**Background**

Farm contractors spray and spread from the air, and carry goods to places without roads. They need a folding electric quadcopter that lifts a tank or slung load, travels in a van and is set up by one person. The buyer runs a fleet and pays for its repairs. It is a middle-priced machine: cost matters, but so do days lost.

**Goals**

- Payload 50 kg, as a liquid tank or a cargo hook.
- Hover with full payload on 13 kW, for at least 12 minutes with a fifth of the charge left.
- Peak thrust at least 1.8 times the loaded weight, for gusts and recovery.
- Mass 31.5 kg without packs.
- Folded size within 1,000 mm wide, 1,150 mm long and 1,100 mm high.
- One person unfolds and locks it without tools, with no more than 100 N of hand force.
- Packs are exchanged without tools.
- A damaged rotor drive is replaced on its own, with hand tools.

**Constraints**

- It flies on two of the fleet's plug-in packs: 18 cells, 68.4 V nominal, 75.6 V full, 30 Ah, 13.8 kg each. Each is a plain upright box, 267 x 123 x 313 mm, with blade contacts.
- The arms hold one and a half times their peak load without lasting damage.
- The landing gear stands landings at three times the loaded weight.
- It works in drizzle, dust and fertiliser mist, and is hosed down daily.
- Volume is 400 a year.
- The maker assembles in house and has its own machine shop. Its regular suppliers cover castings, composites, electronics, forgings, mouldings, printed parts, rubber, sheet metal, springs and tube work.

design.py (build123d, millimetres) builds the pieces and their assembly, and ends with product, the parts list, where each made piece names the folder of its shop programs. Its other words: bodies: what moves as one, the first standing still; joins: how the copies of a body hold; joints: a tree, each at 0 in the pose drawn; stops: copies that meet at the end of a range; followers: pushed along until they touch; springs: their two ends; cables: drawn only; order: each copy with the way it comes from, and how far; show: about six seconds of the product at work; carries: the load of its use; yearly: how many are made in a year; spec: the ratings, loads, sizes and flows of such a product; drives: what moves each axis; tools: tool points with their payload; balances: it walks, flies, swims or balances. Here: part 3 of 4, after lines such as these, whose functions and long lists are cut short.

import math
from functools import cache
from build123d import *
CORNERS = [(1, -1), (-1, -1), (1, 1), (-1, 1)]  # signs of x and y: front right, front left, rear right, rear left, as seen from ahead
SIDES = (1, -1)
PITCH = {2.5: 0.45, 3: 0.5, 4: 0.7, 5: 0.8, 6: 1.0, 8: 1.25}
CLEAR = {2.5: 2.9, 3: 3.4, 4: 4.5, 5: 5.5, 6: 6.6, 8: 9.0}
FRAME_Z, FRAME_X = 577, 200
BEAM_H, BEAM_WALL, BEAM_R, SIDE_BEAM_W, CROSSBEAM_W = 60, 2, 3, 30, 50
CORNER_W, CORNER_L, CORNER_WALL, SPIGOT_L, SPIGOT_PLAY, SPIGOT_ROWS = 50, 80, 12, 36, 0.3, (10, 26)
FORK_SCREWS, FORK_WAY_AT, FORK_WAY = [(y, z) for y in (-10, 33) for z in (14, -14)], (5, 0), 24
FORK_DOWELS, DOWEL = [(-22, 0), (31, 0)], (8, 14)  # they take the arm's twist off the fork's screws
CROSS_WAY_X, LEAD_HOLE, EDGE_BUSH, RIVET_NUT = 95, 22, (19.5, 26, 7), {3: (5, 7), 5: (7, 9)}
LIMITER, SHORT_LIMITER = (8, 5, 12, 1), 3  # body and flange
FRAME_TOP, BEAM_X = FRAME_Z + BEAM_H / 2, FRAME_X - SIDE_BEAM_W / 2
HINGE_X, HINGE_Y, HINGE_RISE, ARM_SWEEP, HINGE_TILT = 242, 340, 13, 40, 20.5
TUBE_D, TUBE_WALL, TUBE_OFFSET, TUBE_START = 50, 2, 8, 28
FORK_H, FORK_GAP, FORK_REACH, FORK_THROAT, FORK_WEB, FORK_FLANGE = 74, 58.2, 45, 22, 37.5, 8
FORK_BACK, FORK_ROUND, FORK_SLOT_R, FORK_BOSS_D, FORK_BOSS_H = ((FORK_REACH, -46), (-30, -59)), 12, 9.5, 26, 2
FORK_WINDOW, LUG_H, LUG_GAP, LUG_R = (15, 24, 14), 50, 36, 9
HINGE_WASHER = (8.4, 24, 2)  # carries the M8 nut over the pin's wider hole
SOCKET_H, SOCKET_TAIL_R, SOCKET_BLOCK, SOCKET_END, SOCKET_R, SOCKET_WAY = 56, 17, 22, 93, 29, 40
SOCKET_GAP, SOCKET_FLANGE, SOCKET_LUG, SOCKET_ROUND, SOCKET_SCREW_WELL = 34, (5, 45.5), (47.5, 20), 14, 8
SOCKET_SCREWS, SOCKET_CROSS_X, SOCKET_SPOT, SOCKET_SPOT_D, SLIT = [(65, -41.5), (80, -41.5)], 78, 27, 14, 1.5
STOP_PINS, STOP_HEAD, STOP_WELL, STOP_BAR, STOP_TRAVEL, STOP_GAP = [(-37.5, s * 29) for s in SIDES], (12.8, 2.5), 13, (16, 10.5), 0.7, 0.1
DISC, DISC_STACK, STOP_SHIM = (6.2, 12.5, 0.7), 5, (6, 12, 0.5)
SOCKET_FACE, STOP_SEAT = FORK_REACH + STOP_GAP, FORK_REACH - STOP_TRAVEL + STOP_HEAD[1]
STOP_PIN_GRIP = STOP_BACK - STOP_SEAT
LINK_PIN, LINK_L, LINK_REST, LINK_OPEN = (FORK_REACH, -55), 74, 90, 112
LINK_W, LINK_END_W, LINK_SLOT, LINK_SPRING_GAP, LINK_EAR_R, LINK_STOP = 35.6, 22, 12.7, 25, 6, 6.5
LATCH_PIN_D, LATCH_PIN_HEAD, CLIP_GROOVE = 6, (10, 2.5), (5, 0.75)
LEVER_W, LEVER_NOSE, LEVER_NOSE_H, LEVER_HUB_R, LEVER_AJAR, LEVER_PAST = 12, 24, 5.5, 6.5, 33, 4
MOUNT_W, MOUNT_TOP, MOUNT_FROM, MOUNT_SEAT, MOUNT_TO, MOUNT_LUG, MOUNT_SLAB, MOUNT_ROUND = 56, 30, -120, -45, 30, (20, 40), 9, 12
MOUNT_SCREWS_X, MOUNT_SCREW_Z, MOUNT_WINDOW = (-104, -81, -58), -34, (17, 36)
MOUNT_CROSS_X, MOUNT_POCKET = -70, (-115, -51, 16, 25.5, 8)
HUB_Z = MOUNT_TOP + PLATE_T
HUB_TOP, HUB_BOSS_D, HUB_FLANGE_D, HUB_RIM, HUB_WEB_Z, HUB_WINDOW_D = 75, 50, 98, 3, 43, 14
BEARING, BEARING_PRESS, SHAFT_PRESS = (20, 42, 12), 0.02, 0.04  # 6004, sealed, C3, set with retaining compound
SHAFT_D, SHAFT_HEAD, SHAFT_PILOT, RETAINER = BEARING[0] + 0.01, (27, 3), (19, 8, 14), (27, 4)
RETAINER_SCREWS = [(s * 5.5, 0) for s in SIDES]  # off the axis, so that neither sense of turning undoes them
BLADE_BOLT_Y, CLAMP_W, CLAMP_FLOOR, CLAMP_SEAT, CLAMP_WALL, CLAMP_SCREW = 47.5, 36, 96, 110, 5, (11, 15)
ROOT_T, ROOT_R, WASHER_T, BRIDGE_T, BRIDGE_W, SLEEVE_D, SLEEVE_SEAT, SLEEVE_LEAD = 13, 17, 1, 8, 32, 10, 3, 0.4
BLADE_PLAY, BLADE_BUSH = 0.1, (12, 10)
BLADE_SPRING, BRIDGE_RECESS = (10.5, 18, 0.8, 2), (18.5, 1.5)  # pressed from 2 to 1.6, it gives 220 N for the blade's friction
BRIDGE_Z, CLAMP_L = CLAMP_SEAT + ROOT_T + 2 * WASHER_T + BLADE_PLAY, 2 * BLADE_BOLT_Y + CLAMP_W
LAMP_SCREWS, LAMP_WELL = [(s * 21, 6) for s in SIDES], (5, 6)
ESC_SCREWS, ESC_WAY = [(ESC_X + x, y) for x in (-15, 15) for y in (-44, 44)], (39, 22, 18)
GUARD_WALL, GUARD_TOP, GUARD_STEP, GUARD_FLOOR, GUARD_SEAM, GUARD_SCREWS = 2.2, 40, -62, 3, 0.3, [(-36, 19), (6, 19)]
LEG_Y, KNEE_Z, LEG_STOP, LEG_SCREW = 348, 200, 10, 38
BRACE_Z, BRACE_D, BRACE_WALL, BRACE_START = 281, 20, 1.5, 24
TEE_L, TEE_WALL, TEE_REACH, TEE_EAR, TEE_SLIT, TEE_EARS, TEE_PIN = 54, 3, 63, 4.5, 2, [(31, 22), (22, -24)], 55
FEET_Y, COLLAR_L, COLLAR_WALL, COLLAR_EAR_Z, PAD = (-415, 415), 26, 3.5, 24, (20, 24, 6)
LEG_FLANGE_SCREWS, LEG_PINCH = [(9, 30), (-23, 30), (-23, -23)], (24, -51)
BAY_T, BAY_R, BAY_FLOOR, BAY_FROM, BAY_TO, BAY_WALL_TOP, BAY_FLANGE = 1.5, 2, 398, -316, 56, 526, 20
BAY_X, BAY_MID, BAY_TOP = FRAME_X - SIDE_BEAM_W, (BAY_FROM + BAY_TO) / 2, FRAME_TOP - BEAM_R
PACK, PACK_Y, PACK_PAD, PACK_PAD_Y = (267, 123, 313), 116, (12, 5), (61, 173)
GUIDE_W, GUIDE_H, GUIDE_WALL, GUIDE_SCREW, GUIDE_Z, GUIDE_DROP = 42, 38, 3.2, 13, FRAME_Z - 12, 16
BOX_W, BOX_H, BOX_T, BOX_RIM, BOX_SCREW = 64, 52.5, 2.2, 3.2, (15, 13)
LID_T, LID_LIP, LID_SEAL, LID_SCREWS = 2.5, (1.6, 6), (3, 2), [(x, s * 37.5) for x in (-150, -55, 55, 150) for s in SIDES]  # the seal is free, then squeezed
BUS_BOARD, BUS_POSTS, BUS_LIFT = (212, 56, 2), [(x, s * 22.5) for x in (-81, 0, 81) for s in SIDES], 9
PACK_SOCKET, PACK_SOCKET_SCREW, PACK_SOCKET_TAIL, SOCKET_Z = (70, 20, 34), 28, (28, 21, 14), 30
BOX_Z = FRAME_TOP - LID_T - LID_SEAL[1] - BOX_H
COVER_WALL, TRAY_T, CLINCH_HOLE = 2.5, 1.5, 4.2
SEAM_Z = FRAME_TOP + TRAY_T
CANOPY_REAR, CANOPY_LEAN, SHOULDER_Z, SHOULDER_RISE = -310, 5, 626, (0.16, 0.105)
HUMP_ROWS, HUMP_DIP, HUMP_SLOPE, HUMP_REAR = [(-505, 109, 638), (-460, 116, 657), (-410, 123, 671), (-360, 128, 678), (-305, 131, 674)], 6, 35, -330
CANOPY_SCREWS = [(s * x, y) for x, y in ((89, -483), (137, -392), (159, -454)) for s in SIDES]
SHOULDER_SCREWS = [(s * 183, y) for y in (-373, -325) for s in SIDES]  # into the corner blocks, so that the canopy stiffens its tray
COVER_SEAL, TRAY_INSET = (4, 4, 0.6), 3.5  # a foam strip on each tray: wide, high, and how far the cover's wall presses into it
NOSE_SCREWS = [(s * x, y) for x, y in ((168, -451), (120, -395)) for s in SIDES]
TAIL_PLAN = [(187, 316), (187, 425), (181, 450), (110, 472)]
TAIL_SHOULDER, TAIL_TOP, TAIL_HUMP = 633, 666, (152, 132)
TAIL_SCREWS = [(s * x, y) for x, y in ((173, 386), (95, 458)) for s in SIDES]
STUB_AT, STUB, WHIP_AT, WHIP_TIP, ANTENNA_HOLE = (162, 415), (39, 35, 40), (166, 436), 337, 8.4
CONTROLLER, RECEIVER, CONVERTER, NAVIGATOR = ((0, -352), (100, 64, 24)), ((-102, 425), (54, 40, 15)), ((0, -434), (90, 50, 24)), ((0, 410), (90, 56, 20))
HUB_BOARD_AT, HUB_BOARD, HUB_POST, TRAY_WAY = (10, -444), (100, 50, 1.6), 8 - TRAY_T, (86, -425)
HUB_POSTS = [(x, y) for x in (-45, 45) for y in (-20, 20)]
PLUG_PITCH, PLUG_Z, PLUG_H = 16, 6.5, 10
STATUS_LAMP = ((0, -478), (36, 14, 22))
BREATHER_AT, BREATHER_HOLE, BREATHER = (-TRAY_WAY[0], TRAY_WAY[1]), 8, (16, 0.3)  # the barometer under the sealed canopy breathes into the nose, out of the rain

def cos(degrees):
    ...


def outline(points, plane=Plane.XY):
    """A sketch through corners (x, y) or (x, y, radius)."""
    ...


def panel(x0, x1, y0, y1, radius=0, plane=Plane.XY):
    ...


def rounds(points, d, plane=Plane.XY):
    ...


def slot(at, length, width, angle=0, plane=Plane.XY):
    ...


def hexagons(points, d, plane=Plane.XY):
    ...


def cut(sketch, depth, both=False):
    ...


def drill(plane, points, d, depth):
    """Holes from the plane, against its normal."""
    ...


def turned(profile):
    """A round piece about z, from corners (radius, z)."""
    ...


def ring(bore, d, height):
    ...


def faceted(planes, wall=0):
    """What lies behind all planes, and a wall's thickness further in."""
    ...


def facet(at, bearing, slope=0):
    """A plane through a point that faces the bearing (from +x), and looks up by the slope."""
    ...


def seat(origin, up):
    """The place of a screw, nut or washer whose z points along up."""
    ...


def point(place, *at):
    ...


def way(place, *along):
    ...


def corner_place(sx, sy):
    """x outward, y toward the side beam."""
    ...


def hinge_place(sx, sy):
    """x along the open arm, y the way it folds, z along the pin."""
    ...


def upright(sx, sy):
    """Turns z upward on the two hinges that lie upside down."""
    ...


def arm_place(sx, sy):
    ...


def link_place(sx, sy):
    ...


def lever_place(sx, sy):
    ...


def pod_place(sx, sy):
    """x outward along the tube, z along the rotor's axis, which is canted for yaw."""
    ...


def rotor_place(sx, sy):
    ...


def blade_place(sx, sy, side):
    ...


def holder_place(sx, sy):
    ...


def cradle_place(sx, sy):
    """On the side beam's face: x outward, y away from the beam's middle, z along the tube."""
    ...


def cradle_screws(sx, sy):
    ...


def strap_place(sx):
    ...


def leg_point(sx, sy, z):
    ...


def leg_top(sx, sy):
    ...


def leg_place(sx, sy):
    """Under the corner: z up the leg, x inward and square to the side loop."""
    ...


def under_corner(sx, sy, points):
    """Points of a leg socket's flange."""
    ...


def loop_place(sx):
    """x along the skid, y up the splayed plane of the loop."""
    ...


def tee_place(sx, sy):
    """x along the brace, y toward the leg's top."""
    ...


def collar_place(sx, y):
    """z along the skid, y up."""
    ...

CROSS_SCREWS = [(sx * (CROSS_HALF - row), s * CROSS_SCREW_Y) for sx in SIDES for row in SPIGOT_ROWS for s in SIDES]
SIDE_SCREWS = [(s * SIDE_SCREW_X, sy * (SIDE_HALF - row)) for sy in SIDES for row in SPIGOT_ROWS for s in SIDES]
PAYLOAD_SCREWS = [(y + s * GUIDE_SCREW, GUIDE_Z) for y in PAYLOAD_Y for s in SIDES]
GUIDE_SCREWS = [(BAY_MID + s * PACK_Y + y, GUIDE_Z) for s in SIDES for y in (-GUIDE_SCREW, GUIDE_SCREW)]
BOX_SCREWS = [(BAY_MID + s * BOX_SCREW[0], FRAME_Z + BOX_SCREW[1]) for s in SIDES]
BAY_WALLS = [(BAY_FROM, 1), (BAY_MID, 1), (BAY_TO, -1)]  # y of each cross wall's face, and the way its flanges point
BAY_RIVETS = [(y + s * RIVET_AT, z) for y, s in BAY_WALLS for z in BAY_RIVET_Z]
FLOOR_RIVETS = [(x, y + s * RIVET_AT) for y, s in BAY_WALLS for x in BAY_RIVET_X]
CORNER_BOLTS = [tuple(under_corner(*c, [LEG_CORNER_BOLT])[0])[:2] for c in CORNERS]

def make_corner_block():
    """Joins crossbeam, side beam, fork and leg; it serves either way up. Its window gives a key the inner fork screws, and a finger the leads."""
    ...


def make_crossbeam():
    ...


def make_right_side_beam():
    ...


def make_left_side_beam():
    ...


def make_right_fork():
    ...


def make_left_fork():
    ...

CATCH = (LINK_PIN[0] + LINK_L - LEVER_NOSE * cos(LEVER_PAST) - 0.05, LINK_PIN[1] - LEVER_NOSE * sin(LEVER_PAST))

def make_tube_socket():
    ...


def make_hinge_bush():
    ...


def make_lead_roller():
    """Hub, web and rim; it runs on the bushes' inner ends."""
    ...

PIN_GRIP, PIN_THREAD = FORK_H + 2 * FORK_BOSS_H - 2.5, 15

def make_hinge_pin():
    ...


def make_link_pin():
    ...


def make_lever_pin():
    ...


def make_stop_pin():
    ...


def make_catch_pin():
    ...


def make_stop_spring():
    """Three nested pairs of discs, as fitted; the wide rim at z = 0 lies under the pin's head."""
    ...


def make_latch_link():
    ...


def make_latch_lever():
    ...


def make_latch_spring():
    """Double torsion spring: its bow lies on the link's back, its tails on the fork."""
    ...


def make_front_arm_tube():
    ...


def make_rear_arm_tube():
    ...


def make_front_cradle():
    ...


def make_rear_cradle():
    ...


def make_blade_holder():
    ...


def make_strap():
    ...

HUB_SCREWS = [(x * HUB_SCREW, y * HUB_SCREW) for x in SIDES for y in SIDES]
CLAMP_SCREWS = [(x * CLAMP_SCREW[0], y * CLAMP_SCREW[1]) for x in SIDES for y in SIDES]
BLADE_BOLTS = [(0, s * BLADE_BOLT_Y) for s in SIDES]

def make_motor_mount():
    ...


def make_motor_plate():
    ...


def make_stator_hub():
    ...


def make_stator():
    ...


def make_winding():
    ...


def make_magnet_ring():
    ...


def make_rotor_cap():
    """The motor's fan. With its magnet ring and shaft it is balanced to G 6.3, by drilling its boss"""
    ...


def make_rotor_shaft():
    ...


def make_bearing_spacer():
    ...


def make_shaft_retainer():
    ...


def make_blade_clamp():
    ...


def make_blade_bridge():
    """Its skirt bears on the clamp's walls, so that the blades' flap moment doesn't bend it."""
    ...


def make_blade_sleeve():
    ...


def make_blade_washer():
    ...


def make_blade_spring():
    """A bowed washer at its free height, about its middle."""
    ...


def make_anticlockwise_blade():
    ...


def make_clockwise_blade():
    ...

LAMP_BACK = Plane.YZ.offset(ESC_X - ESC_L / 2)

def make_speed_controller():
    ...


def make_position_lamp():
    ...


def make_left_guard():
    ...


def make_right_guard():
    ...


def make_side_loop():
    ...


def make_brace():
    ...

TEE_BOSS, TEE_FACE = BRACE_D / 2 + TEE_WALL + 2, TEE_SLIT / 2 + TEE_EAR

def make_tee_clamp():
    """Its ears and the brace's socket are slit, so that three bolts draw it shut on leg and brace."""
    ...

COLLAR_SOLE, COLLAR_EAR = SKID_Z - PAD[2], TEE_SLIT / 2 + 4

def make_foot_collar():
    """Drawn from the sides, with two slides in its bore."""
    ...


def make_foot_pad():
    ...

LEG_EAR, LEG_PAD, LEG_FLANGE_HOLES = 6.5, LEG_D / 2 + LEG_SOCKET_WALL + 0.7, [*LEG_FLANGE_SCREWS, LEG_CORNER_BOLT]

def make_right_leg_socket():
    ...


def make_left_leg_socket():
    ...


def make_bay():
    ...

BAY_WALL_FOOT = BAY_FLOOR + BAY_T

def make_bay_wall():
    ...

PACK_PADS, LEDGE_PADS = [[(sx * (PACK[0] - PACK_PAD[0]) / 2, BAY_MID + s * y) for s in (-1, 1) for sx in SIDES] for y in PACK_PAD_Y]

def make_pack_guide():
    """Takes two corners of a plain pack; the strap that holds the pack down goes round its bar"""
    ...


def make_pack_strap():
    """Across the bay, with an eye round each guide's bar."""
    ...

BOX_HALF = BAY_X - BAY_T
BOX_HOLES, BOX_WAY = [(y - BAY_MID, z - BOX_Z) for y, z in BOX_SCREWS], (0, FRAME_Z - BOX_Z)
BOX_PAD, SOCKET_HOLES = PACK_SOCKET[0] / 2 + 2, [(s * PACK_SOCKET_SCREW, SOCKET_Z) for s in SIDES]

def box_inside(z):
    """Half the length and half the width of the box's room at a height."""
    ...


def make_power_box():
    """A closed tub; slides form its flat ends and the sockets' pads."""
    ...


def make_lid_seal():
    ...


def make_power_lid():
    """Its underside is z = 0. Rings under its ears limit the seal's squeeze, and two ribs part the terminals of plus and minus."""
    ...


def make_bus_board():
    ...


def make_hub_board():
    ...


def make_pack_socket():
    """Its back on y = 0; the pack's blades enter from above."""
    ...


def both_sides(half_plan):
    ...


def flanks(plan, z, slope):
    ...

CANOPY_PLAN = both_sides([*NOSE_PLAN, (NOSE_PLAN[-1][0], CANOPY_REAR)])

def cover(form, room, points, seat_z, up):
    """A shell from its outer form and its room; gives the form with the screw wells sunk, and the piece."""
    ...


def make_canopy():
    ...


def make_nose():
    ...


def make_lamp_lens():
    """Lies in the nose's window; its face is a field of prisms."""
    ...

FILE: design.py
def tail_body(wall=0):
    plan, (front, rear) = both_sides(TAIL_PLAN), TAIL_HUMP
    base = [facet((0, 0, SEAM_Z - 2 * wall), 0, -90)]
    hump = both_sides([(front, TAIL_PLAN[0][1]), (rear, 420), (80, TAIL_PLAN[-1][1] - 8)])
    with BuildPart() as body:
        add(faceted(flanks(hump, TAIL_SHOULDER, HUMP_SLOPE)[:-1] + [facet((0, 0, TAIL_TOP), 0, 90), facet((0, 380, TAIL_TOP), 90, 70), facet((0, 0, TAIL_SHOULDER - 10), 0, -90)], wall))
        add(faceted([facet((0, 0, TAIL_SHOULDER), 0, 90)], wall))
        add(faceted(flanks(plan, SEAM_Z, CANOPY_LEAN) + base, wall), mode=Mode.INTERSECT)
        if not wall:
            fillet([e for e in body.edges() if e.center().Z > SEAM_Z + 0.1], 1.8)
    return body.part


STUBS = [(s * STUB_AT[0], STUB_AT[1]) for s in SIDES]
WHIPS = [(s * WHIP_AT[0], WHIP_AT[1]) for s in SIDES]


@cache
def tail_halves():
    outer, shell = cover(tail_body(), tail_body(COVER_WALL), TAIL_SCREWS, SEAM_Z, 1)
    with BuildPart() as tail:
        add(shell)
        drill(Plane.XY.offset(TAIL_SHOULDER), STUBS, ANTENNA_HOLE, COVER_WALL)
    return outer, tail.part


def make_rear_cover():
    return tail_halves()[1]


def case_screws(unit):
    (x, y), (length, _, _) = unit
    return [(x + s * (length / 2 + 5), y) for s in SIDES]


# Clinch nuts: where, and whether the screw comes from above (1) or below
FRONT_NUTS = [(p, 1) for p in CANOPY_SCREWS] + [(p, -1) for p in NOSE_SCREWS + case_screws(CONVERTER) + case_screws(STATUS_LAMP)]
REAR_NUTS = TAIL_SCREWS + case_screws(NAVIGATOR) + case_screws(RECEIVER)
FRONT_WAYS, REAR_WAYS = [(s * CROSS_WAY_X, -HINGE_Y) for s in SIDES] + [TRAY_WAY], [(-CROSS_WAY_X, HINGE_Y)]
FRONT_TRAY_HOLES = {CLEAR[5]: [(x, y - HINGE_Y) for x, y in CROSS_SCREWS] + CORNER_BOLTS[:2], CLEAR[3]: SHOULDER_SCREWS + case_screws(CONTROLLER), LEAD_HOLE: FRONT_WAYS,
                    CLINCH_HOLE: [p for p, _ in FRONT_NUTS] + [(HUB_BOARD_AT[0] + x, HUB_BOARD_AT[1] + y) for x, y in HUB_POSTS], BREATHER_HOLE: [BREATHER_AT]}
REAR_TRAY_HOLES = {CLEAR[5]: [(x, y + HINGE_Y) for x, y in CROSS_SCREWS] + CORNER_BOLTS[2:], LEAD_HOLE: REAR_WAYS, CLINCH_HOLE: REAR_NUTS, ANTENNA_HOLE: WHIPS}
REAR_TRAY_PLAN = both_sides([(FRAME_X, TAIL_PLAN[0][1]), (FRAME_X, HINGE_Y + CORNER_L / 2), *TAIL_PLAN[1:]])


def inset(plan, by):
    """A plan that runs anticlockwise, with its edges moved inward."""
    normals = [Vector(a[1] - b[1], b[0] - a[0]).normalized() for a, b in zip(plan, plan[1:] + plan[:1])]
    return [tuple(Vector(p) + (m + n) * by / (1 + m.dot(n)))[:2] for p, m, n in zip(plan, normals[-1:] + normals, normals)]


FRONT_TRAY_PLAN = inset(CANOPY_PLAN, TRAY_INSET)


def cover_seal(plan):
    """It runs round inside a cover's wall, and is drawn free."""
    width, height, squeeze = COVER_SEAL
    with BuildPart() as seal:
        extrude(outline(inset(plan, COVER_WALL - squeeze)) - outline(inset(plan, COVER_WALL - squeeze + width)), height)
    return seal.part


def tray_face(plan, holes):
    with BuildSketch() as face:
        add(outline([(*p, 3) for p in plan]))
        for d, points in holes.items():
            add(rounds(points, d), mode=Mode.SUBTRACT)
    return face.sketch


def make_front_tray():
    with BuildPart() as tray:
        extrude(tray_face(FRONT_TRAY_PLAN, FRONT_TRAY_HOLES), TRAY_T)
    return tray.part


def make_rear_tray():
    with BuildPart() as tray:
        extrude(tray_face(REAR_TRAY_PLAN, REAR_TRAY_HOLES), TRAY_T)
    return tray.part


def cased_unit(unit, fins=0, plugs=2):
    """A bought box with two ears and a row of sockets."""
    length, width, height = unit[1]
    with BuildPart() as case:
        extrude(panel(-length / 2, length / 2, -width / 2, width / 2, 3), height - 4 * bool(fins))
        extrude(slot((0, 0), length + 20, 10) - rounds(case_screws(((0, 0), unit[1])), CLEAR[3]), 2)
        for k in range(fins):
            x = (k - (fins - 1) / 2) * (length - 12) / (fins - 1)
            extrude(panel(x - 1, x + 1, 3 - width / 2, width / 2 - 3), height)
        for k in range(plugs):
            x = (k - (plugs - 1) / 2) * PLUG_PITCH
            cut(panel(x - 5, x + 5, PLUG_Z - 2.5, PLUG_Z + 2.5, 0, Plane.XZ.offset(width / 2)), -4)
    return case.part


def make_flight_controller():
    return cased_unit(CONTROLLER, fins=12, plugs=5)


def make_receiver():
    return cased_unit(RECEIVER, plugs=3)


def make_converter():
    return cased_unit(CONVERTER, fins=10)


def make_navigator():
    return cased_unit(NAVIGATOR, plugs=3)


def make_status_lamp():
    return cased_unit(STATUS_LAMP, plugs=1)


def make_stub_antenna():
    foot, top, height = STUB
    return turned([(0, -14), (4, -14), (4, 0), (foot / 2, 0), (top / 2, height, 2), (0, height)])


def make_whip_antenna():
    tip = WHIP_TIP - FRAME_TOP
    return turned([(0, tip), (2.5, tip, 2), (3.5, -70), (6, -60), (6, 0), (4, 0), (4, 13), (0, 13)])


# Standard parts

CAP_HEAD = {2.5: (4.5, 2), 3: (5.5, 2.5), 4: (7, 3), 5: (8.5, 4), 6: (10, 5)}
BUTTON_HEAD = {3: (5.7, 1.65, 2), 4: (7.6, 2.2, 2.5), 5: (9.5, 2.75, 3)}
LOCKNUT = {3: (5.5, 2.4, 4), 4: (7, 3.2, 5), 8: (13, 6.8, 9.2)}


def screw(size, length, head, key):
    top = head[-1][1]
    with BuildPart() as piece:
        add(turned([(0, -length), (size * 0.38, -length), (size / 2, size * 0.12 - length), (size / 2, 0), *head, (0, top)]))
        cut(hexagons([(0, 0)], key / cos(30), Plane.XY.offset(top)), -0.55 * top)
    return piece.part


@cache
def cap_screw(size, length):
    d, key = CAP_HEAD[size]
    return screw(size, length, [(d / 2, 0), (d / 2, size * 0.9), (d * 0.45, size)], key)


@cache
def button_screw(size, length):
    d, height, key = BUTTON_HEAD[size]
    return screw(size, length, [(d / 2, 0), (d / 2, 0.15 * height), (d * 0.42, 0.55 * height), (key * 0.62, height)], key)


@cache
def tapping_screw(length):
    return turned([(0, -length), (0.35, -length), (1.75, 2.8 - length), (1.75, 0), (3.3, 0), (3.3, 1.7), (2.25, 2.9), (0, 2.9)])


def dowel_profile(d, length):
    r, lead = d / 2, round(d / 10, 1)
    return [(0, 0), (r - lead, 0), (r, lead), (r, length - lead), (r - lead, length), (0, length)]


def flanged_sleeve(length=LIMITER[1], bore=CLEAR[5]):
    """Through plastic, so that a screw clamps metal."""
    d, _, flange, t = LIMITER
    return turned([(bore / 2, -length), (d / 2, -length), (d / 2, 0), (flange / 2, 0), (flange / 2, t), (bore / 2, t)])


def rubber_foot(d, height):
    return turned([(0, -height), (0.42 * d, -height), (d / 2, 0), (0, 0)])


@cache
def locknut(size):
    flats, body, height = LOCKNUT[size]
    with BuildPart() as nut:
        extrude(hexagons([(0, 0)], flats / cos(30)), body)
        extrude(rounds([(0, 0)], flats * 0.9), height)
        cut(rounds([(0, 0)], size), height)
    return nut.part


def make_clip():
    with BuildPart() as clip:
        extrude(rounds([(0, 0)], 11) - rounds([(0, 0)], CLIP_GROOVE[0]) - outline([(0, -2.1), (2, -2.1), (7, -4), (7, 4), (2, 2.1), (0, 2.1)]), 0.7)
    return clip.part


def make_clinch_nut():
    return turned([(1.5, -0.9), (CLINCH_HOLE / 2, -0.9), (CLINCH_HOLE / 2, 0), (3.15, 0), (3.15, 1.5), (1.5, 1.5)])


def make_edge_bush():
    (bore, flange, length), r = EDGE_BUSH, LEAD_HOLE / 2 + 0.2
    return turned([(bore / 2, -length), (r - 0.5, -length), (r, 0.5 - length), (r, 0), (flange / 2, 0), (flange / 2, 1.5), (bore / 2, 1.5)])


def make_breather():
    with BuildPart() as patch:
        extrude(rounds([(0, 0)], BREATHER[0]), BREATHER[1])
    return patch.part


def make_rivet():
    grip = 2 * BAY_T
    return turned([(0, -grip - 2.4), (2.2, -grip - 1.8), (3.5, -grip), (2, -grip), (2, 0), (3.5, 0), (2.2, 1.8), (0, 2.4)])


# Places of the copies

X, Y, Z = Vector(1, 0, 0), Vector(0, 1, 0), Vector(0, 0, 1)
HINGES = [hinge_place(*c) for c in CORNERS]
UPS = [way(hinge_place(*c) * upright(*c), 0, 0, 1) for c in CORNERS]
ARMS = [arm_place(*c) for c in CORNERS]
LINKS = [link_place(*c) for c in CORNERS]
PODS = [pod_place(*c) for c in CORNERS]
ROTORS = [rotor_place(*c) for c in CORNERS]
LEGS = [leg_place(*c) for c in CORNERS]
TEES = [tee_place(*c) for c in CORNERS]
COLLARS = [collar_place(sx, y) for y in FEET_Y for sx in SIDES]
FLIP, BOX, LIMITER_GRIP = Rot(180, 0, 0), Pos(0, BAY_MID, BOX_Z), LIMITER[1] + LIMITER[3]
LEVER_SHIFT = (LINK_SLOT - LEVER_W) / 2 - 0.02

FRONT = [way(tee, 0, 0, 1) * (1 if way(tee, 0, 0, 1).Y < 0 else -1) for tee in TEES]
CASES = [(CONTROLLER, SEAM_Z, 1), (CONVERTER, FRAME_TOP, -1), (STATUS_LAMP, FRAME_TOP, -1), (NAVIGATOR, SEAM_Z, 1), (RECEIVER, SEAM_Z, 1)]
CASE_PLACES = [Pos(*unit[0], z) * (Rot(0, 0, 0) if up > 0 else FLIP) for unit, z, up in CASES]
HUB_PLACE = Pos(*HUB_BOARD_AT, SEAM_Z + HUB_POST)
STOPS = [arm * Plane((STOP_SEAT, y, z), x_dir=Y, z_dir=X).location for arm in ARMS for y, z in STOP_PINS]
SPRING_Z = BRIDGE_Z + (BRIDGE_RECESS[1] - BLADE_PLAY) / 2

if __name__ == "__main__":
    corner_block, crossbeam, right_fork, left_fork = make_corner_block(), make_crossbeam(), make_right_fork(), make_left_fork()
    socket, bush, hinge_pin, link, lever, spring = make_tube_socket(), make_hinge_bush(), make_hinge_pin(), make_latch_link(), make_latch_lever(), make_latch_spring()
    link_pin, lever_pin, clip, wave_washer = make_link_pin(), make_lever_pin(), make_clip(), ring(6.4, 12, 0.5)
    front_tube, rear_tube, front_cradle, rear_cradle = make_front_arm_tube(), make_rear_arm_tube(), make_front_cradle(), make_rear_cradle()
    mount, plate, hub, stator, winding, magnets = make_motor_mount(), make_motor_plate(), make_stator_hub(), make_stator(), make_winding(), make_magnet_ring()
    cap, shaft, spacer, retainer = make_rotor_cap(), make_rotor_shaft(), make_bearing_spacer(), make_shaft_retainer()
    inner_ring, outer_ring = ring(BEARING[0], 27, BEARING[2]), ring(27.1, *BEARING[1:])
    clamp, bridge, sleeve, blade_washer, bolt_washer = make_blade_clamp(), make_blade_bridge(), make_blade_sleeve(), make_blade_washer(), ring(6.4, 12, 1.6)
    clockwise, anticlockwise, holder, strap = make_clockwise_blade(), make_anticlockwise_blade(), make_blade_holder(), make_strap()
    controller, lamp, left_guard, right_guard = make_speed_controller(), make_position_lamp(), make_left_guard(), make_right_guard()
    loop, brace, tee, collar, pad = make_side_loop(), make_brace(), make_tee_clamp(), make_foot_collar(), make_foot_pad()
    right_socket, left_socket, wall, guide, rivet = make_right_leg_socket(), make_left_leg_socket(), make_bay_wall(), make_pack_guide(), make_rivet()
    pack_strap, pack_socket, stub, whip, standoff = make_pack_strap(), make_pack_socket(), make_stub_antenna(), make_whip_antenna(), ring(3, CLINCH_HOLE, HUB_POST + TRAY_T)
    rivet_nut, small_rivet_nut, clinch_nut, edge_bush = ring(5, *RIVET_NUT[5]), ring(3, *RIVET_NUT[3]), make_clinch_nut(), make_edge_bush()
    dowel, catch_pin, limiter, short_limiter, flange_nut = turned(dowel_profile(*DOWEL)), make_catch_pin(), flanged_sleeve(), flanged_sleeve(SHORT_LIMITER), flanged_sleeve(bore=5)
    stop_pin, stop_spring, stop_shim, roller = make_stop_pin(), make_stop_spring(), ring(*STOP_SHIM), make_lead_roller()
    blade_spring, blade_bush, hinge_washer = make_blade_spring(), ring(SLEEVE_D, *BLADE_BUSH), ring(*HINGE_WASHER)
    pack_pad, ledge_pad = rubber_foot(*PACK_PAD), rubber_foot(PACK_PAD[0], PACK_PAD[1] - BAY_T)
    bearing_seats = [Pos(0, 0, z) for z in (HUB_Z, HUB_TOP - BEARING[2])]
    assembly = Compound(children=[
        *[Pos(0, sy * HINGE_Y, FRAME_Z) * crossbeam for sy in (-1, 1)],  # Crossbeam
        *[Pos(*p, FRAME_TOP) * FLIP * small_rivet_nut for p in case_screws(CONTROLLER)],  # Crossbeam nut
        *[corner_place(*c) * corner_block for c in CORNERS],  # Corner block
        Pos(BEAM_X, 0, FRAME_Z) * make_right_side_beam(),  # Right side beam-1
        Pos(-BEAM_X, 0, FRAME_Z) * make_left_side_beam(),  # Left side beam-1
        *[seat((sx * BAY_X, y, z), X * sx) * rivet_nut for sx in SIDES for y, z in GUIDE_SCREWS + BOX_SCREWS],  # Bay nut
        *[seat((sx * BAY_X, y, z), X * sx) * rivet_nut for sx in SIDES for y, z in PAYLOAD_SCREWS],  # Payload nut
        *[seat(p, X * -sx) * rivet_nut for sx in SIDES for sy in SIDES for p in cradle_screws(sx, sy)],  # Cradle nut
        *[hinge * right_fork for hinge in HINGES[0::2]],  # Right fork
        *[hinge * left_fork for hinge in HINGES[1::2]],  # Left fork
        *[corner_place(*c) * seat((-DOWEL[1] / 2, y, z), X) * dowel for c in CORNERS for y, z in FORK_DOWELS],  # Fork dowel
        *[corner_place(*c) * seat((-CORNER_WALL, y, z), -X) * cap_screw(6, 25) for c in CORNERS for y, z in FORK_SCREWS],  # Fork screw
        *[Pos(x, y + sy * HINGE_Y, SEAM_Z) * button_screw(5, 10) for sy in (-1, 1) for x, y in CROSS_SCREWS],  # Tray screw
        *[Pos(x, y + sy * HINGE_Y, FRAME_Z - BEAM_H / 2) * FLIP * button_screw(5, 8) for sy in (-1, 1) for x, y in CROSS_SCREWS],  # Crossbeam screw
        *[seat((sx * BEAM_X + x, y, FRAME_Z + s * BEAM_H / 2), Z * s) * button_screw(5, 10) for s in SIDES for sx in SIDES for x, y in SIDE_SCREWS],  # Side beam screw
        *[cradle_place(sx, -1) * front_cradle for sx in SIDES],  # Front cradle
        *[cradle_place(sx, 1) * rear_cradle for sx in SIDES],  # Rear cradle
        *[seat(p + X * c[0] * LIMITER[1], X * c[0]) * limiter for c in CORNERS for p in cradle_screws(*c)],  # Cradle sleeve
        *[seat(p + X * c[0] * LIMITER_GRIP, X * c[0]) * button_screw(5, 14) for c in CORNERS for p in cradle_screws(*c)],  # Cradle screw
        *[arm * socket for arm in ARMS],  # Tube socket
        *[arm * roller for arm in ARMS],  # Lead roller
        *[arm * turn * Pos(0, 0, SOCKET_H / 2) * bush for arm in ARMS for turn in (Pos(), FLIP)],  # Hinge bush
        *[seat(hinge.position + up * (FORK_H / 2 + FORK_BOSS_H), up) * hinge_pin for hinge, up in zip(HINGES, UPS)],  # Hinge pin
        *[seat(hinge.position - up * (FORK_H / 2 + FORK_BOSS_H), -up) * hinge_washer for hinge, up in zip(HINGES, UPS)],  # Hinge washer
        *[seat(hinge.position - up * (FORK_H / 2 + FORK_BOSS_H + HINGE_WASHER[2]), -up) * locknut(8) for hinge, up in zip(HINGES, UPS)],  # Hinge nut
        *[arm * Pos(*p, -SOCKET_LUG[1] / 2) * FLIP * cap_screw(4, 20) for arm in ARMS for p in SOCKET_SCREWS],  # Socket screw
        *[arm * Pos(*CATCH, -SOCKET_LUG[1] / 2) * catch_pin for arm in ARMS],  # Catch pin
        *[place * FLIP * stop_pin for place in STOPS],  # Stop pin
        *[place * stop_spring for place in STOPS],  # Stop spring
        *[place * Pos(0, 0, DISC_STACK) * stop_shim for place in STOPS],  # Stop shim
        *[place * Pos(0, 0, STOP_PIN_GRIP + 0.02) * clip for place in STOPS],  # Stop clip
        *[seat(point(arm, SOCKET_CROSS_X, -TUBE_OFFSET) + up * SOCKET_SPOT, up) * cap_screw(4, 60) for arm, up in zip(ARMS, UPS)],  # Cross bolt
        *[seat(point(arm, SOCKET_CROSS_X, -TUBE_OFFSET) - up * SOCKET_SPOT, -up) * locknut(4) for arm, up in zip(ARMS, UPS)],  # Cross nut
        *[place * link for place in LINKS],  # Latch link
        *[place * spring for place in LINKS],  # Latch spring
        *[lever_place(*c) * Pos(0, 0, -LEVER_SHIFT) * lever for c in CORNERS],  # Latch lever
        *[place * Pos(LINK_L, 0, LINK_SLOT / 2 - 0.6) * wave_washer for place in LINKS],  # Wave washer
        *[seat(place.position + up * LUG_H / 2, up) * link_pin for place, up in zip(LINKS, UPS)],  # Link pin
        *[seat(point(place, LINK_L, 0) + up * LINK_END_W / 2, up) * lever_pin for place, up in zip(LINKS, UPS)],  # Lever pin
        *[seat(point(place, x, 0) - up * (w / 2 + 0.12), -up) * clip for place, up in zip(LINKS, UPS) for x, w in ((0, LUG_H), (LINK_L, LINK_END_W))],  # Clip
        *[arm * Pos(TUBE_START, -TUBE_OFFSET) * front_tube for arm in ARMS[:2]],  # Front arm tube
        *[arm * Pos(TUBE_START, -TUBE_OFFSET) * rear_tube for arm in ARMS[2:]],  # Rear arm tube
        *[pod * mount for pod in PODS],  # Motor mount
        *[pod * seat((x, -MOUNT_LUG[0] / 2, MOUNT_SCREW_Z), -Y) * cap_screw(5, 20) for pod in PODS for x in MOUNT_SCREWS_X],  # Mount screw
        *[pod * seat((MOUNT_CROSS_X, SOCKET_SPOT, 0), Y) * cap_screw(4, 60) for pod in PODS],  # Mount bolt
        *[pod * seat((MOUNT_CROSS_X, -SOCKET_SPOT, 0), -Y) * locknut(4) for pod in PODS],  # Mount nut
        *[pod * Pos(0, 0, MOUNT_TOP) * plate for pod in PODS],  # Motor plate
        *[pod * hub for pod in PODS],  # Stator hub
        *[pod * Pos(*p, MOUNT_SLAB) * FLIP * cap_screw(5, 35) for pod in PODS for p in HUB_SCREWS],  # Hub screw
        *[pod * stator for pod in PODS],  # Stator
        *[pod * winding for pod in PODS],  # Winding
        *[pod * at * outer_ring for pod in PODS for at in bearing_seats],  # Bearing outer ring
        *[rotor * at * inner_ring for rotor in ROTORS for at in bearing_seats],  # Bearing inner ring
        *[rotor * Pos(0, 0, HUB_Z + BEARING[2]) * spacer for rotor in ROTORS],  # Bearing spacer
        *[rotor * magnets for rotor in ROTORS],  # Magnet ring
        *[rotor * cap for rotor in ROTORS],  # Rotor cap
        *[rotor * shaft for rotor in ROTORS],  # Rotor shaft
        *[rotor * Pos(0, 0, HUB_Z - RETAINER[1]) * retainer for rotor in ROTORS],  # Shaft retainer
        *[rotor * Pos(*p, HUB_Z - RETAINER[1]) * FLIP * cap_screw(5, 12) for rotor in ROTORS for p in RETAINER_SCREWS],  # Retainer screw
        *[rotor * clamp for rotor in ROTORS],  # Blade clamp
        *[rotor * Pos(*p, CLAMP_FLOOR) * cap_screw(5, 16) for rotor in ROTORS for p in CLAMP_SCREWS],  # Clamp screw
        *[rotor * Pos(*p, CLAMP_SEAT - SLEEVE_SEAT) * sleeve for rotor in ROTORS for p in BLADE_BOLTS],  # Blade sleeve
        *[rotor * Pos(*p, z) * blade_washer for rotor in ROTORS for z in (CLAMP_SEAT, CLAMP_SEAT + WASHER_T + ROOT_T) for p in BLADE_BOLTS],  # Blade washer
        *[rotor * Pos(*p, SPRING_Z) * blade_spring for rotor in ROTORS for p in BLADE_BOLTS],  # Blade spring
        *[blade_place(*c, s) * clockwise for c in CORNERS if c[0] * c[1] < 0 for s in SIDES],  # Clockwise blade
        *[blade_place(*c, s) * anticlockwise for c in CORNERS if c[0] * c[1] > 0 for s in SIDES],  # Anticlockwise blade
        *[blade_place(*c, s) * Pos(0, 0, (ROOT_T - BLADE_BUSH[1]) / 2) * blade_bush for c in CORNERS for s in SIDES],  # Blade bush
        *[rotor * Pos(0, 0, BRIDGE_Z) * bridge for rotor in ROTORS],  # Blade bridge
        *[rotor * Pos(*p, BRIDGE_Z + BRIDGE_T) * bolt_washer for rotor in ROTORS for p in BLADE_BOLTS],  # Bolt washer
        *[rotor * Pos(*p, BRIDGE_Z + BRIDGE_T + 1.6) * cap_screw(6, 40) for rotor in ROTORS for p in BLADE_BOLTS],  # Blade bolt
        *[pod * controller for pod in PODS],  # Speed controller
        *[pod * lamp for pod in PODS],  # Position lamp
        *[pod * seat((LAMP_BACK.origin.X - LAMP_WELL[1], y, HUB_Z + z), -X) * cap_screw(2.5, 10) for pod in PODS for y, z in LAMP_SCREWS],  # Lamp screw
        *[pod * Pos(*p, MOUNT_TOP) * FLIP * button_screw(4, 10) for pod in PODS for p in ESC_SCREWS],  # Controller screw
        *[pod * left_guard for pod in PODS],  # Left guard
        *[pod * right_guard for pod in PODS],  # Right guard
        *[pod * seat((x, s * (MOUNT_W / 2 + GUARD_FLOOR), z), Y * s) * button_screw(4, 12) for pod in PODS for s in SIDES for x, z in GUARD_SCREWS],  # Guard screw
        *[holder_place(*c) * holder for c in CORNERS],  # Blade holder
        *[strap_place(sx) * strap for sx in SIDES],  # Strap
        *[loop_place(sx) * loop for sx in SIDES],  # Side loop
        *[Pos(0, leg_point(1, sy, BRACE_Z).Y, BRACE_Z) * Plane((0, 0, 0), X, way(tee_place(1, sy), 0, 0, 1)).location * brace for sy in (-1, 1)],  # Brace
        *[place * tee for place in TEES],  # Tee clamp
        *[seat(point(place, *p) + n * TEE_FACE, n) * cap_screw(3, 16) for place, n in zip(TEES, FRONT) for p in TEE_EARS],  # Tee screw
        *[seat(point(place, TEE_PIN, 0) + n * TEE_BOSS, n) * button_screw(3, 35) for place, n in zip(TEES, FRONT)],  # Brace bolt
        *[seat(point(place, *p) - n * h, -n) * locknut(3) for place, n in zip(TEES, FRONT) for p, h in zip([*TEE_EARS, (TEE_PIN, 0)], (TEE_FACE, TEE_FACE, TEE_BOSS))],  # Tee nut
        *[place * collar for place in COLLARS],  # Foot collar
        *[place * seat((-COLLAR_EAR, COLLAR_EAR_Z, 0), -X) * button_screw(4, 16) for place in COLLARS],  # Collar screw
        *[place * seat((COLLAR_EAR, COLLAR_EAR_Z, 0), X) * locknut(4) for place in COLLARS],  # Collar nut
        *[Pos(place.position.X, place.position.Y, 0) * pad for place in COLLARS],  # Foot pad
        *[Pos(leg_top(*c)) * Rot(0, 0, 90 + 90 * c[1]) * right_socket for c in CORNERS if c[0] * c[1] < 0],  # Right leg socket
        *[Pos(leg_top(*c)) * Rot(0, 0, 90 + 90 * c[1]) * left_socket for c in CORNERS if c[0] * c[1] > 0],  # Left leg socket
        *[seat(p - Z * LIMITER[1], -Z) * limiter for c in CORNERS for p in under_corner(*c, LEG_FLANGE_SCREWS)],  # Flange sleeve
        *[seat(p - Z * LIMITER_GRIP, -Z) * cap_screw(5, 14) for c in CORNERS for p in under_corner(*c, LEG_FLANGE_SCREWS)],  # Flange screw
        *[seat((*p, FRAME_Z - BEAM_H / 2 - LIMITER[1]), -Z) * flange_nut for p in CORNER_BOLTS],  # Flange nut
        *[Pos(*p, SEAM_Z) * cap_screw(5, 70) for p in CORNER_BOLTS],  # Corner bolt
        *[leg * seat((0, -sx * sy * LEG_PAD, -LEG_SCREW), Y * -sx * sy) * button_screw(4, 45) for leg, (sx, sy) in zip(LEGS, CORNERS)],  # Leg screw
        *[leg * seat((0, sx * sy * LEG_PAD, -LEG_SCREW), Y * sx * sy) * locknut(4) for leg, (sx, sy) in zip(LEGS, CORNERS)],  # Leg nut
        *[leg * seat((LEG_PINCH[0], -sx * sy * LEG_EAR, LEG_PINCH[1]), Y * -sx * sy) * button_screw(4, 20) for leg, (sx, sy) in zip(LEGS, CORNERS)],  # Pinch screw
        *[leg * seat((LEG_PINCH[0], sx * sy * LEG_EAR, LEG_PINCH[1]), Y * sx * sy) * locknut(4) for leg, (sx, sy) in zip(LEGS, CORNERS)],  # Pinch nut
        make_bay(),  # Bay-1
        *[Pos(0, y, 0) * Rot(0, 0, 90 - 90 * s) * wall for y, s in BAY_WALLS],  # Bay wall
        *[seat((sx * BAY_X, y, z), X * sx) * rivet for sx in SIDES for y, z in BAY_RIVETS],  # Rivet
        *[seat((*p, BAY_FLOOR), -Z) * rivet for p in FLOOR_RIVETS],  # Floor rivet
        *[Pos(*p, BAY_WALL_FOOT) * FLIP * pack_pad for p in PACK_PADS],  # Pack pad
        *[Pos(*p, BAY_WALL_FOOT + BAY_T) * FLIP * ledge_pad for p in LEDGE_PADS],  # Ledge pad
        *[Plane((sx * BOX_HALF, BAY_MID + s * PACK_Y, GUIDE_Z - GUIDE_DROP), Y * sx, Z).location * guide for sx in SIDES for s in SIDES],  # Pack guide
        *[seat((sx * (BOX_HALF - SHORT_LIMITER), y, z), X * -sx) * short_limiter for sx in SIDES for y, z in GUIDE_SCREWS],  # Guide sleeve
        *[seat((sx * (BOX_HALF - SHORT_LIMITER - LIMITER[3]), y, z), X * -sx) * button_screw(5, 14) for sx in SIDES for y, z in GUIDE_SCREWS],  # Guide screw
        *[Pos(0, BAY_MID + s * PACK_Y, GUIDE_Z - GUIDE_DROP) * pack_strap for s in SIDES],  # Pack strap
        BOX * make_power_box(),  # Power box-1
        *[seat((sx * (BOX_HALF - SHORT_LIMITER), y, z), X * -sx) * short_limiter for sx in SIDES for y, z in BOX_SCREWS],  # Box sleeve
        *[seat((sx * (BOX_HALF - SHORT_LIMITER - LIMITER[3]), y, z), X * -sx) * button_screw(5, 14) for sx in SIDES for y, z in BOX_SCREWS],  # Box screw
        *[BOX * Rot(0, 0, a) * Pos(0, BOX_W / 2, SOCKET_Z) * pack_socket for a in (0, 180)],  # Pack socket
        *[BOX * seat((x, s * box_inside(z)[1], z), Y * -s) * button_screw(4, 10) for s in SIDES for x, z in SOCKET_HOLES],  # Pack socket screw
        BOX * Pos(0, 0, BOX_T + BUS_LIFT) * make_bus_board(),  # Bus board-1
        *[BOX * Pos(*p, BOX_T + BUS_LIFT + BUS_BOARD[2]) * tapping_screw(9.5) for p in BUS_POSTS],  # Bus screw
        BOX * Pos(0, 0, BOX_H) * make_lid_seal(),  # Lid seal-1
        BOX * Pos(0, 0, BOX_H + LID_SEAL[1]) * make_power_lid(),  # Power lid-1
        *[Pos(x, BAY_MID + y, FRAME_TOP) * tapping_screw(13) for x, y in LID_SCREWS],  # Lid screw
        Pos(0, 0, FRAME_TOP) * make_front_tray(),  # Front tray-1
        Pos(0, 0, FRAME_TOP) * make_rear_tray(),  # Rear tray-1
        *[seat((*p, FRAME_TOP if up > 0 else SEAM_Z), Z * -up) * clinch_nut for p, up in FRONT_NUTS],  # Front tray nut
        *[seat((*p, FRAME_TOP), -Z) * clinch_nut for p in REAR_NUTS],  # Rear tray nut
        *[Pos(*p, SEAM_Z) * edge_bush for p in FRONT_WAYS + REAR_WAYS],  # Tray bush
        *[seat((sx * box_inside(BOX_WAY[1])[0], BAY_MID, FRAME_Z), X * -sx) * edge_bush for sx in SIDES],  # Box bush
        CASE_PLACES[0] * make_flight_controller(),  # Flight controller-1
        CASE_PLACES[1] * make_converter(),  # Converter-1
        CASE_PLACES[2] * make_status_lamp(),  # Status lamp-1
        CASE_PLACES[3] * make_navigator(),  # Navigator-1
        CASE_PLACES[4] * make_receiver(),  # Receiver-1
        *[Pos(*p, SEAM_Z + 2) * button_screw(3, 10) for p in case_screws(CONTROLLER)],  # Flight controller screw
        *[seat((*p, z + 2 * up), Z * up) * button_screw(3, 6) for unit, z, up in CASES[1:] for p in case_screws(unit)],  # Case screw
        *[HUB_PLACE * Pos(*p, -HUB_POST - TRAY_T) * standoff for p in HUB_POSTS],  # Standoff
        HUB_PLACE * make_hub_board(),  # Hub board-1
        *[HUB_PLACE * Pos(*p, HUB_BOARD[2]) * button_screw(3, 6) for p in HUB_POSTS],  # Board screw
        make_nose(),  # Nose-1
        make_lamp_lens(),  # Lamp lens-1
        Pos(*BREATHER_AT, SEAM_Z) * make_breather(),  # Breather-1
        Pos(0, 0, SEAM_Z) * cover_seal(CANOPY_PLAN),  # Canopy seal-1
        Pos(0, 0, SEAM_Z) * cover_seal(both_sides(TAIL_PLAN)),  # Rear seal-1
        make_canopy(),  # Canopy-1
        make_rear_cover(),  # Rear cover-1
        *[seat((*p, z + up * COVER_WALL), Z * up) * cap_screw(3, 6) for points, z, up in ((NOSE_SCREWS, FRAME_TOP, -1), (CANOPY_SCREWS, SEAM_Z, 1), (TAIL_SCREWS, SEAM_Z, 1)) for p in points],  # Cover screw
        *[Pos(*p, SEAM_Z + COVER_WALL) * cap_screw(3, 10) for p in SHOULDER_SCREWS],  # Shoulder screw
        *[Pos(*p, TAIL_SHOULDER) * stub for p in STUBS],  # Stub antenna
        *[Pos(*p, FRAME_TOP) * whip for p in WHIPS],  # Whip antenna
        *[seat((*p, z), Z * up) * locknut(8) for points, z, up in ((STUBS, TAIL_SHOULDER - COVER_WALL, -1), (WHIPS, SEAM_Z, 1)) for p in points],  # Antenna nut
    ])


def made(name, material, finish, **more):
    return {name: {"folder": name.lower().replace(" ", "_"), "material": material, "finish": finish, **more}}


def bought(name, what, finish=None, material=None, grams=None, **more):
    return {name: {"bought": what, **{k: v for k, v in (("finish", finish), ("material", material), ("grams", grams)) if v}, **more}}


def thread(size, start, end, male=False):
    return {"male": male, "d": size, "pitch": PITCH[size], "from": start, "to": end}


def some(name, first, count=1):
    """Names of copies, from number first + 1."""
    return [f"{name}-{first + k + 1}" for k in range(count)]


def of(name, i, count=1):
    """The copies that belong to corner i."""
    return some(name, i * count, count)


def put(copies, origin=None, travel=40, **more):
    return {"put": copies, **({"from": origin, "travel": travel} if origin is not None else {}), **more}


def group(name, steps, origin, travel, **more):
    return [{"group": name, "steps": steps}, put([f"@{name}"], origin, travel, **more)]


ALLOY, SHEET, NYLON = "aluminium 6061-T6", "aluminium 5052-H32", "PA6-GF30"
ANODISED, BLACK, GREY, CARBON = "#17181a anodised aluminium", "#18191b plastic", "#6f7372 plastic", "#222324 plastic"
MOTOR, DRIVER = "frameless brushless outrunner motor 13825, 45 rpm/V, 18 cells, 9600 W peak", "potted FOC speed controller 80 V 70 A, 200 A peak, with keyed sealed sockets, CAN, PWM and position lamp"
# Every screw in a tapped hole is set with medium threadlocker, and every hexagon nut has a nylon insert.
SCREWS = {"Fork screw": "ISO4762 M6x25", "Tray screw": "ISO7380 M5x10", "Crossbeam screw": "ISO7380 M5x8", "Side beam screw": "ISO7380 M5x10", "Cradle screw": "ISO7380 M5x14",
          "Hinge nut": "ISO7040 M8", "Socket screw": "ISO4762 M4x20", "Cross bolt": "ISO4762 M4x60", "Cross nut": "ISO10511 M4", "Wave washer": "DIN137 M6", "Clip": "DIN6799 5", "Stop clip": "DIN6799 5",
          "Mount screw": "ISO4762 M5x20", "Mount bolt": "ISO4762 M4x60", "Mount nut": "ISO10511 M4", "Hub screw": "ISO4762 M5x35", "Retainer screw": "ISO4762 M5x12", "Clamp screw": "ISO4762 M5x16",
          "Bolt washer": "ISO7089 M6", "Blade bolt": "ISO4762 M6x40", "Controller screw": "ISO7380 M4x10", "Lamp screw": "ISO4762 M2.5x10", "Guard screw": "ISO7380 M4x12", "Tee screw": "ISO4762 M3x16",
          "Brace bolt": "ISO7380 M3x35", "Tee nut": "ISO10511 M3", "Collar screw": "ISO7380 M4x16", "Collar nut": "ISO10511 M4", "Flange screw": "ISO4762 M5x14", "Corner bolt": "ISO4762 M5x70",
          "Leg screw": "ISO7380 M4x45", "Pinch screw": "ISO7380 M4x20", "Pinch nut": "ISO10511 M4", "Rivet": "RIVET 4x3", "Floor rivet": "RIVET 4x3", "Guide screw": "ISO7380 M5x14",
          "Box screw": "ISO7380 M5x14", "Pack socket screw": "ISO7380 M4x10", "Bus screw": "TAPPING 3.5x9.5", "Lid screw": "TAPPING 3.5x13", "Case screw": "ISO7380 M3x6",
          "Flight controller screw": "ISO7380 M3x10", "Standoff": "STANDOFF M3x8", "Front tray nut": "CLINCH M3", "Rear tray nut": "CLINCH M3", "Leg nut": "ISO10511 M4", "Fork dowel": "ISO2338 8x14",
          "Pack pad": "FOOT 12x5", "Ledge pad": "FOOT 12x3.5", "Board screw": "ISO7380 M3x6", "Cover screw": "ISO4762 M3x6", "Shoulder screw": "ISO4762 M3x10", "Antenna nut": "ISO7040 M8",
          "Bearing outer ring": "BEARING 6004", "Bearing inner ring": "BEARING 6004"}
BLACKENED = ("Side beam screw", "Cradle screw", "Cross bolt", "Cross nut", "Clamp screw", "Rivet", "Crossbeam screw", "Flange screw", "Corner bolt", "Guard screw", "Cover screw", "Shoulder screw", "Hinge nut")
BRIGHT = ("Blade bolt", "Bolt washer", "Tee screw", "Brace bolt", "Tee nut", "Leg screw", "Leg nut", "Pinch screw", "Pinch nut", "Collar screw", "Collar nut")
PIECES = [
    *[made(n, "aluminium 6063-T6", ANODISED) for n in ("Side loop", "Brace")],
    *[made(n, ALLOY, ANODISED) for n in ("Crossbeam", "Right side beam", "Left side beam", "Corner block", "Motor mount", "Motor plate", "Stator hub", "Rotor cap")],
    *[made(n, "aluminium 7075-T6", ANODISED) for n in ("Right fork", "Left fork", "Tube socket", "Latch link", "Latch lever", "Blade clamp", "Blade bridge")],
    *[made(n, "stainless steel 420", "stainless steel") for n in ("Link pin", "Lever pin", "Stop pin")], made("Bearing spacer", "aluminium 7075-T6", "aluminium"),
    made("Hinge pin", "alloy steel 42CrMo4", "nickel", threads=[thread(8, [0, 0, -PIN_GRIP - 2], [0, 0, -PIN_GRIP - PIN_THREAD], True)]),
    *[made(n, "alloy steel 42CrMo4", "nickel") for n in ("Rotor shaft", "Shaft retainer", "Blade sleeve")], made("Hinge bush", "phosphor bronze", "phosphor bronze"),
    *[made(n, SHEET, ANODISED) for n in ("Bay", "Bay wall", "Front tray", "Rear tray")],
    *[made(n, f"{NYLON} V0", BLACK) for n in ("Power box", "Power lid")],
    *[made(n, NYLON, BLACK) for n in ("Tee clamp", "Right leg socket", "Left leg socket", "Left guard", "Right guard", "Pack guide")],
    *[made(n, "PA6", BLACK) for n in ("Foot collar", "Lead roller")],
    *[made(n, "TPU", BLACK, grade="74 Shore D") for n in ("Front cradle", "Rear cradle")],
    *[made(n, "ASA", GREY) for n in ("Canopy", "Nose", "Rear cover")],
    made("Lamp lens", "PC", "#a9adb0 plastic"), made("Blade holder", "foam", "#141414 plastic"), made("Foot pad", "rubber NR", "#8a5230 plastic"),
    made("Bus board", "FR4", "green plastic"), made("Hub board", "FR4", "green plastic"), made("Catch pin", "stainless steel 420", "stainless steel"),
    *[bought(n, what, "blackened steel" if n in BLACKENED else "zinc steel" if n in BRIGHT else None) for n, what in SCREWS.items()],
    bought("Front arm tube", "carbon fibre tube 50 x 46 x 722, cut and drilled", CARBON, "carbon fibre", 335),
    bought("Rear arm tube", "carbon fibre tube 50 x 46 x 700, cut and drilled", CARBON, "carbon fibre", 325),
    bought("Clockwise blade", "carbon composite folding propeller blade 56 x 20, clockwise", CARBON, "carbon fibre", 295),
    bought("Anticlockwise blade", "carbon composite folding propeller blade 56 x 20, anticlockwise", CARBON, "carbon fibre", 295),
    bought("Blade washer", "steel-backed PTFE composite thrust washer 10 x 32 x 1", "blackened steel", "steel", 5.3),

    bought("Blade bush", "steel-backed PTFE composite plain bush 10 x 12 x 10", "blackened steel", "steel", 2.5),
    bought("Blade spring", "curved spring washer DIN 137 A 10, 10.5 x 18 x 0.8, free height 2", "blackened steel", "spring steel", 1, flexible=True),
    bought("Stop spring", "stack of six disc springs DIN 2093 A 12.5, three nested pairs, free length 5.1", "blackened steel", "spring steel", 3),
    bought("Stop shim", "shim ring DIN 988 6 x 12 x 0.5", "stainless steel", "stainless steel 304", 0.3),
    bought("Hinge washer", "large plain washer ISO 7093 M8, 8.4 x 24 x 2", "blackened steel", "steel", 6),
    bought("Stator", MOTOR, "blackened steel", "electrical steel M270-35A", 780), bought("Winding", MOTOR, "copper", "copper", 430), bought("Magnet ring", MOTOR, ANODISED, "steel", 470),
    bought("Speed controller", DRIVER, ANODISED, "aluminium", 330,
           threads=[thread(4, [*p, HUB_Z], [*p, HUB_Z + 9]) for p in ESC_SCREWS] + [thread(2.5, *[[LAMP_BACK.origin.X + x, y, HUB_Z + z] for x in (0, 7)]) for y, z in LAMP_SCREWS]),
    bought("Position lamp", DRIVER, "#b4b8ba plastic", "PC", 15),
    bought("Latch spring", "double torsion spring 1 x 8.4, 2 x 9 coils, stainless, wound up 40 degrees as fitted", "stainless steel", "stainless spring steel 301", 3),
    bought("Strap", "hook-and-loop strap 22 x 300 with buckle", "#1c1c1c plastic", "webbing", 9),
    bought("Pack strap", "hook-and-loop strap 25 x 900 with buckle", "#1c1c1c plastic", "webbing", 25, flexible=True),
    bought("Lid seal", "self-adhesive closed-cell EPDM foam strip 3 x 3", "black rubber", "foam", 1),
    *[bought(n, "self-adhesive closed-cell EPDM foam strip 4 x 4", "black rubber", "foam", 2) for n in ("Canopy seal", "Rear seal")],
    bought("Breather", "self-adhesive water-repellent vent patch 16 x 0.3, polyester mesh of 260 rayl, for an 8 mm hole", BLACK, "PET", 0.1),
    bought("Pack socket", "gasketed anti-spark blade connector for an 18-cell plug-in pack, 80 V 150 A, 300 A peak", BLACK, "PA6-GF30 V0", 95,
           threads=[thread(4, [s * PACK_SOCKET_SCREW, 0, 0], [s * PACK_SOCKET_SCREW, 8, 0]) for s in SIDES]),
    *[bought(n, "flush knurled rivet nut M5 for a 7 mm hole", "stainless steel", "stainless steel 304", 1.3, threads=[thread(5, [0, 0, 0], [0, 0, RIVET_NUT[5][1]])]) for n in ("Bay nut", "Payload nut", "Cradle nut")],
    bought("Crossbeam nut", "flush knurled rivet nut M3 for a 5 mm hole", "stainless steel", "stainless steel 304", 0.6, threads=[thread(3, [0, 0, 0], [0, 0, RIVET_NUT[3][1]])]),
    *[bought(n, "flanged knurled compression limiter for M5, 8 x 5", "blackened steel", "steel", 2) for n in ("Cradle sleeve", "Flange sleeve")],
    *[bought(n, "flanged knurled compression limiter for M5, 8 x 3", "blackened steel", "steel", 1.3) for n in ("Guide sleeve", "Box sleeve")],
    bought("Flange nut", "flanged knurled press-in insert M5, 8 x 5", "blackened steel", "steel", 2, threads=[thread(5, [0, 0, LIMITER[3]], [0, 0, -LIMITER[1]])]),
    *[bought(n, "rubber cable grommet for a 22 mm hole", "black rubber", "rubber EPDM", 1) for n in ("Tray bush", "Box bush")],
    bought("Flight controller", "flight controller with barometer and internally damped IMU, 12 V 5 W", "aluminium", "aluminium", 160),
    bought("Receiver", "radio control and telemetry receiver 2.4 GHz with two antenna sockets, 5 V 1 W", BLACK, "ABS", 35),
    bought("Converter", "potted DC converter 90 V to 12 V, 60 W, IP67", "aluminium", "aluminium", 150),
    bought("Status lamp", "potted RGB status lamp module 12 V 2 W, IP67", "white plastic", "PC", 15),
    bought("Navigator", "dual-antenna RTK receiver, 12 V 4 W", BLACK, "aluminium", 120),
    bought("Stub antenna", "helical GNSS antenna 39 x 40 with M8 stud", "#3a3c3c plastic", "ABS", 30, threads=[thread(8, [0, 0, 0], [0, 0, -14], True)]),
    bought("Whip antenna", "2.4 GHz whip antenna 270 long with M8 stud", BLACK, "ABS", 25, threads=[thread(8, [0, 0, 0], [0, 0, 13], True)]),
]
NAMES = ["front right", "front left", "rear right", "rear left"]
TUBES = some("Front arm tube", 0, 2) + some("Rear arm tube", 0, 2)
CRADLES = some("Front cradle", 0, 2) + some("Rear cradle", 0, 2)
PADS = some("Pack pad", 0, 4) + some("Ledge pad", 0, 4)
BEAMS = ["Right side beam-1", "Left side beam-1"]
FORKS = ["Right fork-1", "Left fork-1", "Right fork-2", "Left fork-2"]
LEG_SOCKETS = ["Right leg socket-1", "Left leg socket-1", "Left leg socket-2", "Right leg socket-2"]
BLADES = [of("Clockwise blade", 0, 2), of("Anticlockwise blade", 0, 2), of("Anticlockwise blade", 1, 2), of("Clockwise blade", 1, 2)]
LEVER_SHUT = LEVER_AJAR + LEVER_PAST


def parts(i, **counts):
    return [copy for name, count in counts.items() for copy in of(name.replace("_", " "), i, count)]


def corner_bodies(i):
    n = NAMES[i]
    return {f"{n} arm": [TUBES[i], *(of("Strap", i) if i < 2 else []),
                         *parts(i, Tube_socket=1, Hinge_bush=2, Lead_roller=1, Socket_screw=2, Catch_pin=1, Stop_spring=2, Stop_shim=2, Cross_bolt=1, Cross_nut=1, Motor_mount=1, Mount_screw=3,
                                Mount_bolt=1, Mount_nut=1, Motor_plate=1, Stator_hub=1, Hub_screw=4, Stator=1, Winding=1, Bearing_outer_ring=2, Speed_controller=1, Position_lamp=1, Lamp_screw=2,
                                Controller_screw=4, Left_guard=1, Right_guard=1, Guard_screw=4)],
            **{f"{n} stop {k + 1}": parts(2 * i + k, Stop_pin=1, Stop_clip=1) for k in range(2)},
            f"{n} rotor": parts(i, Bearing_inner_ring=2, Bearing_spacer=1, Magnet_ring=1, Rotor_cap=1, Rotor_shaft=1, Shaft_retainer=1, Retainer_screw=2, Blade_clamp=1, Clamp_screw=4,
                                Blade_sleeve=2, Blade_washer=4, Blade_spring=2, Blade_bridge=1, Bolt_washer=2, Blade_bolt=2),
            **{f"{n} blade {k + 1}": [BLADES[i][k], *of("Blade bush", 2 * i + k)] for k in range(2)}, f"{n} holder": of("Blade holder", i),
            f"{n} link": parts(i, Latch_link=1, Lever_pin=1, Wave_washer=1) + of("Clip", i, 2)[1:], f"{n} lever": of("Latch lever", i)}
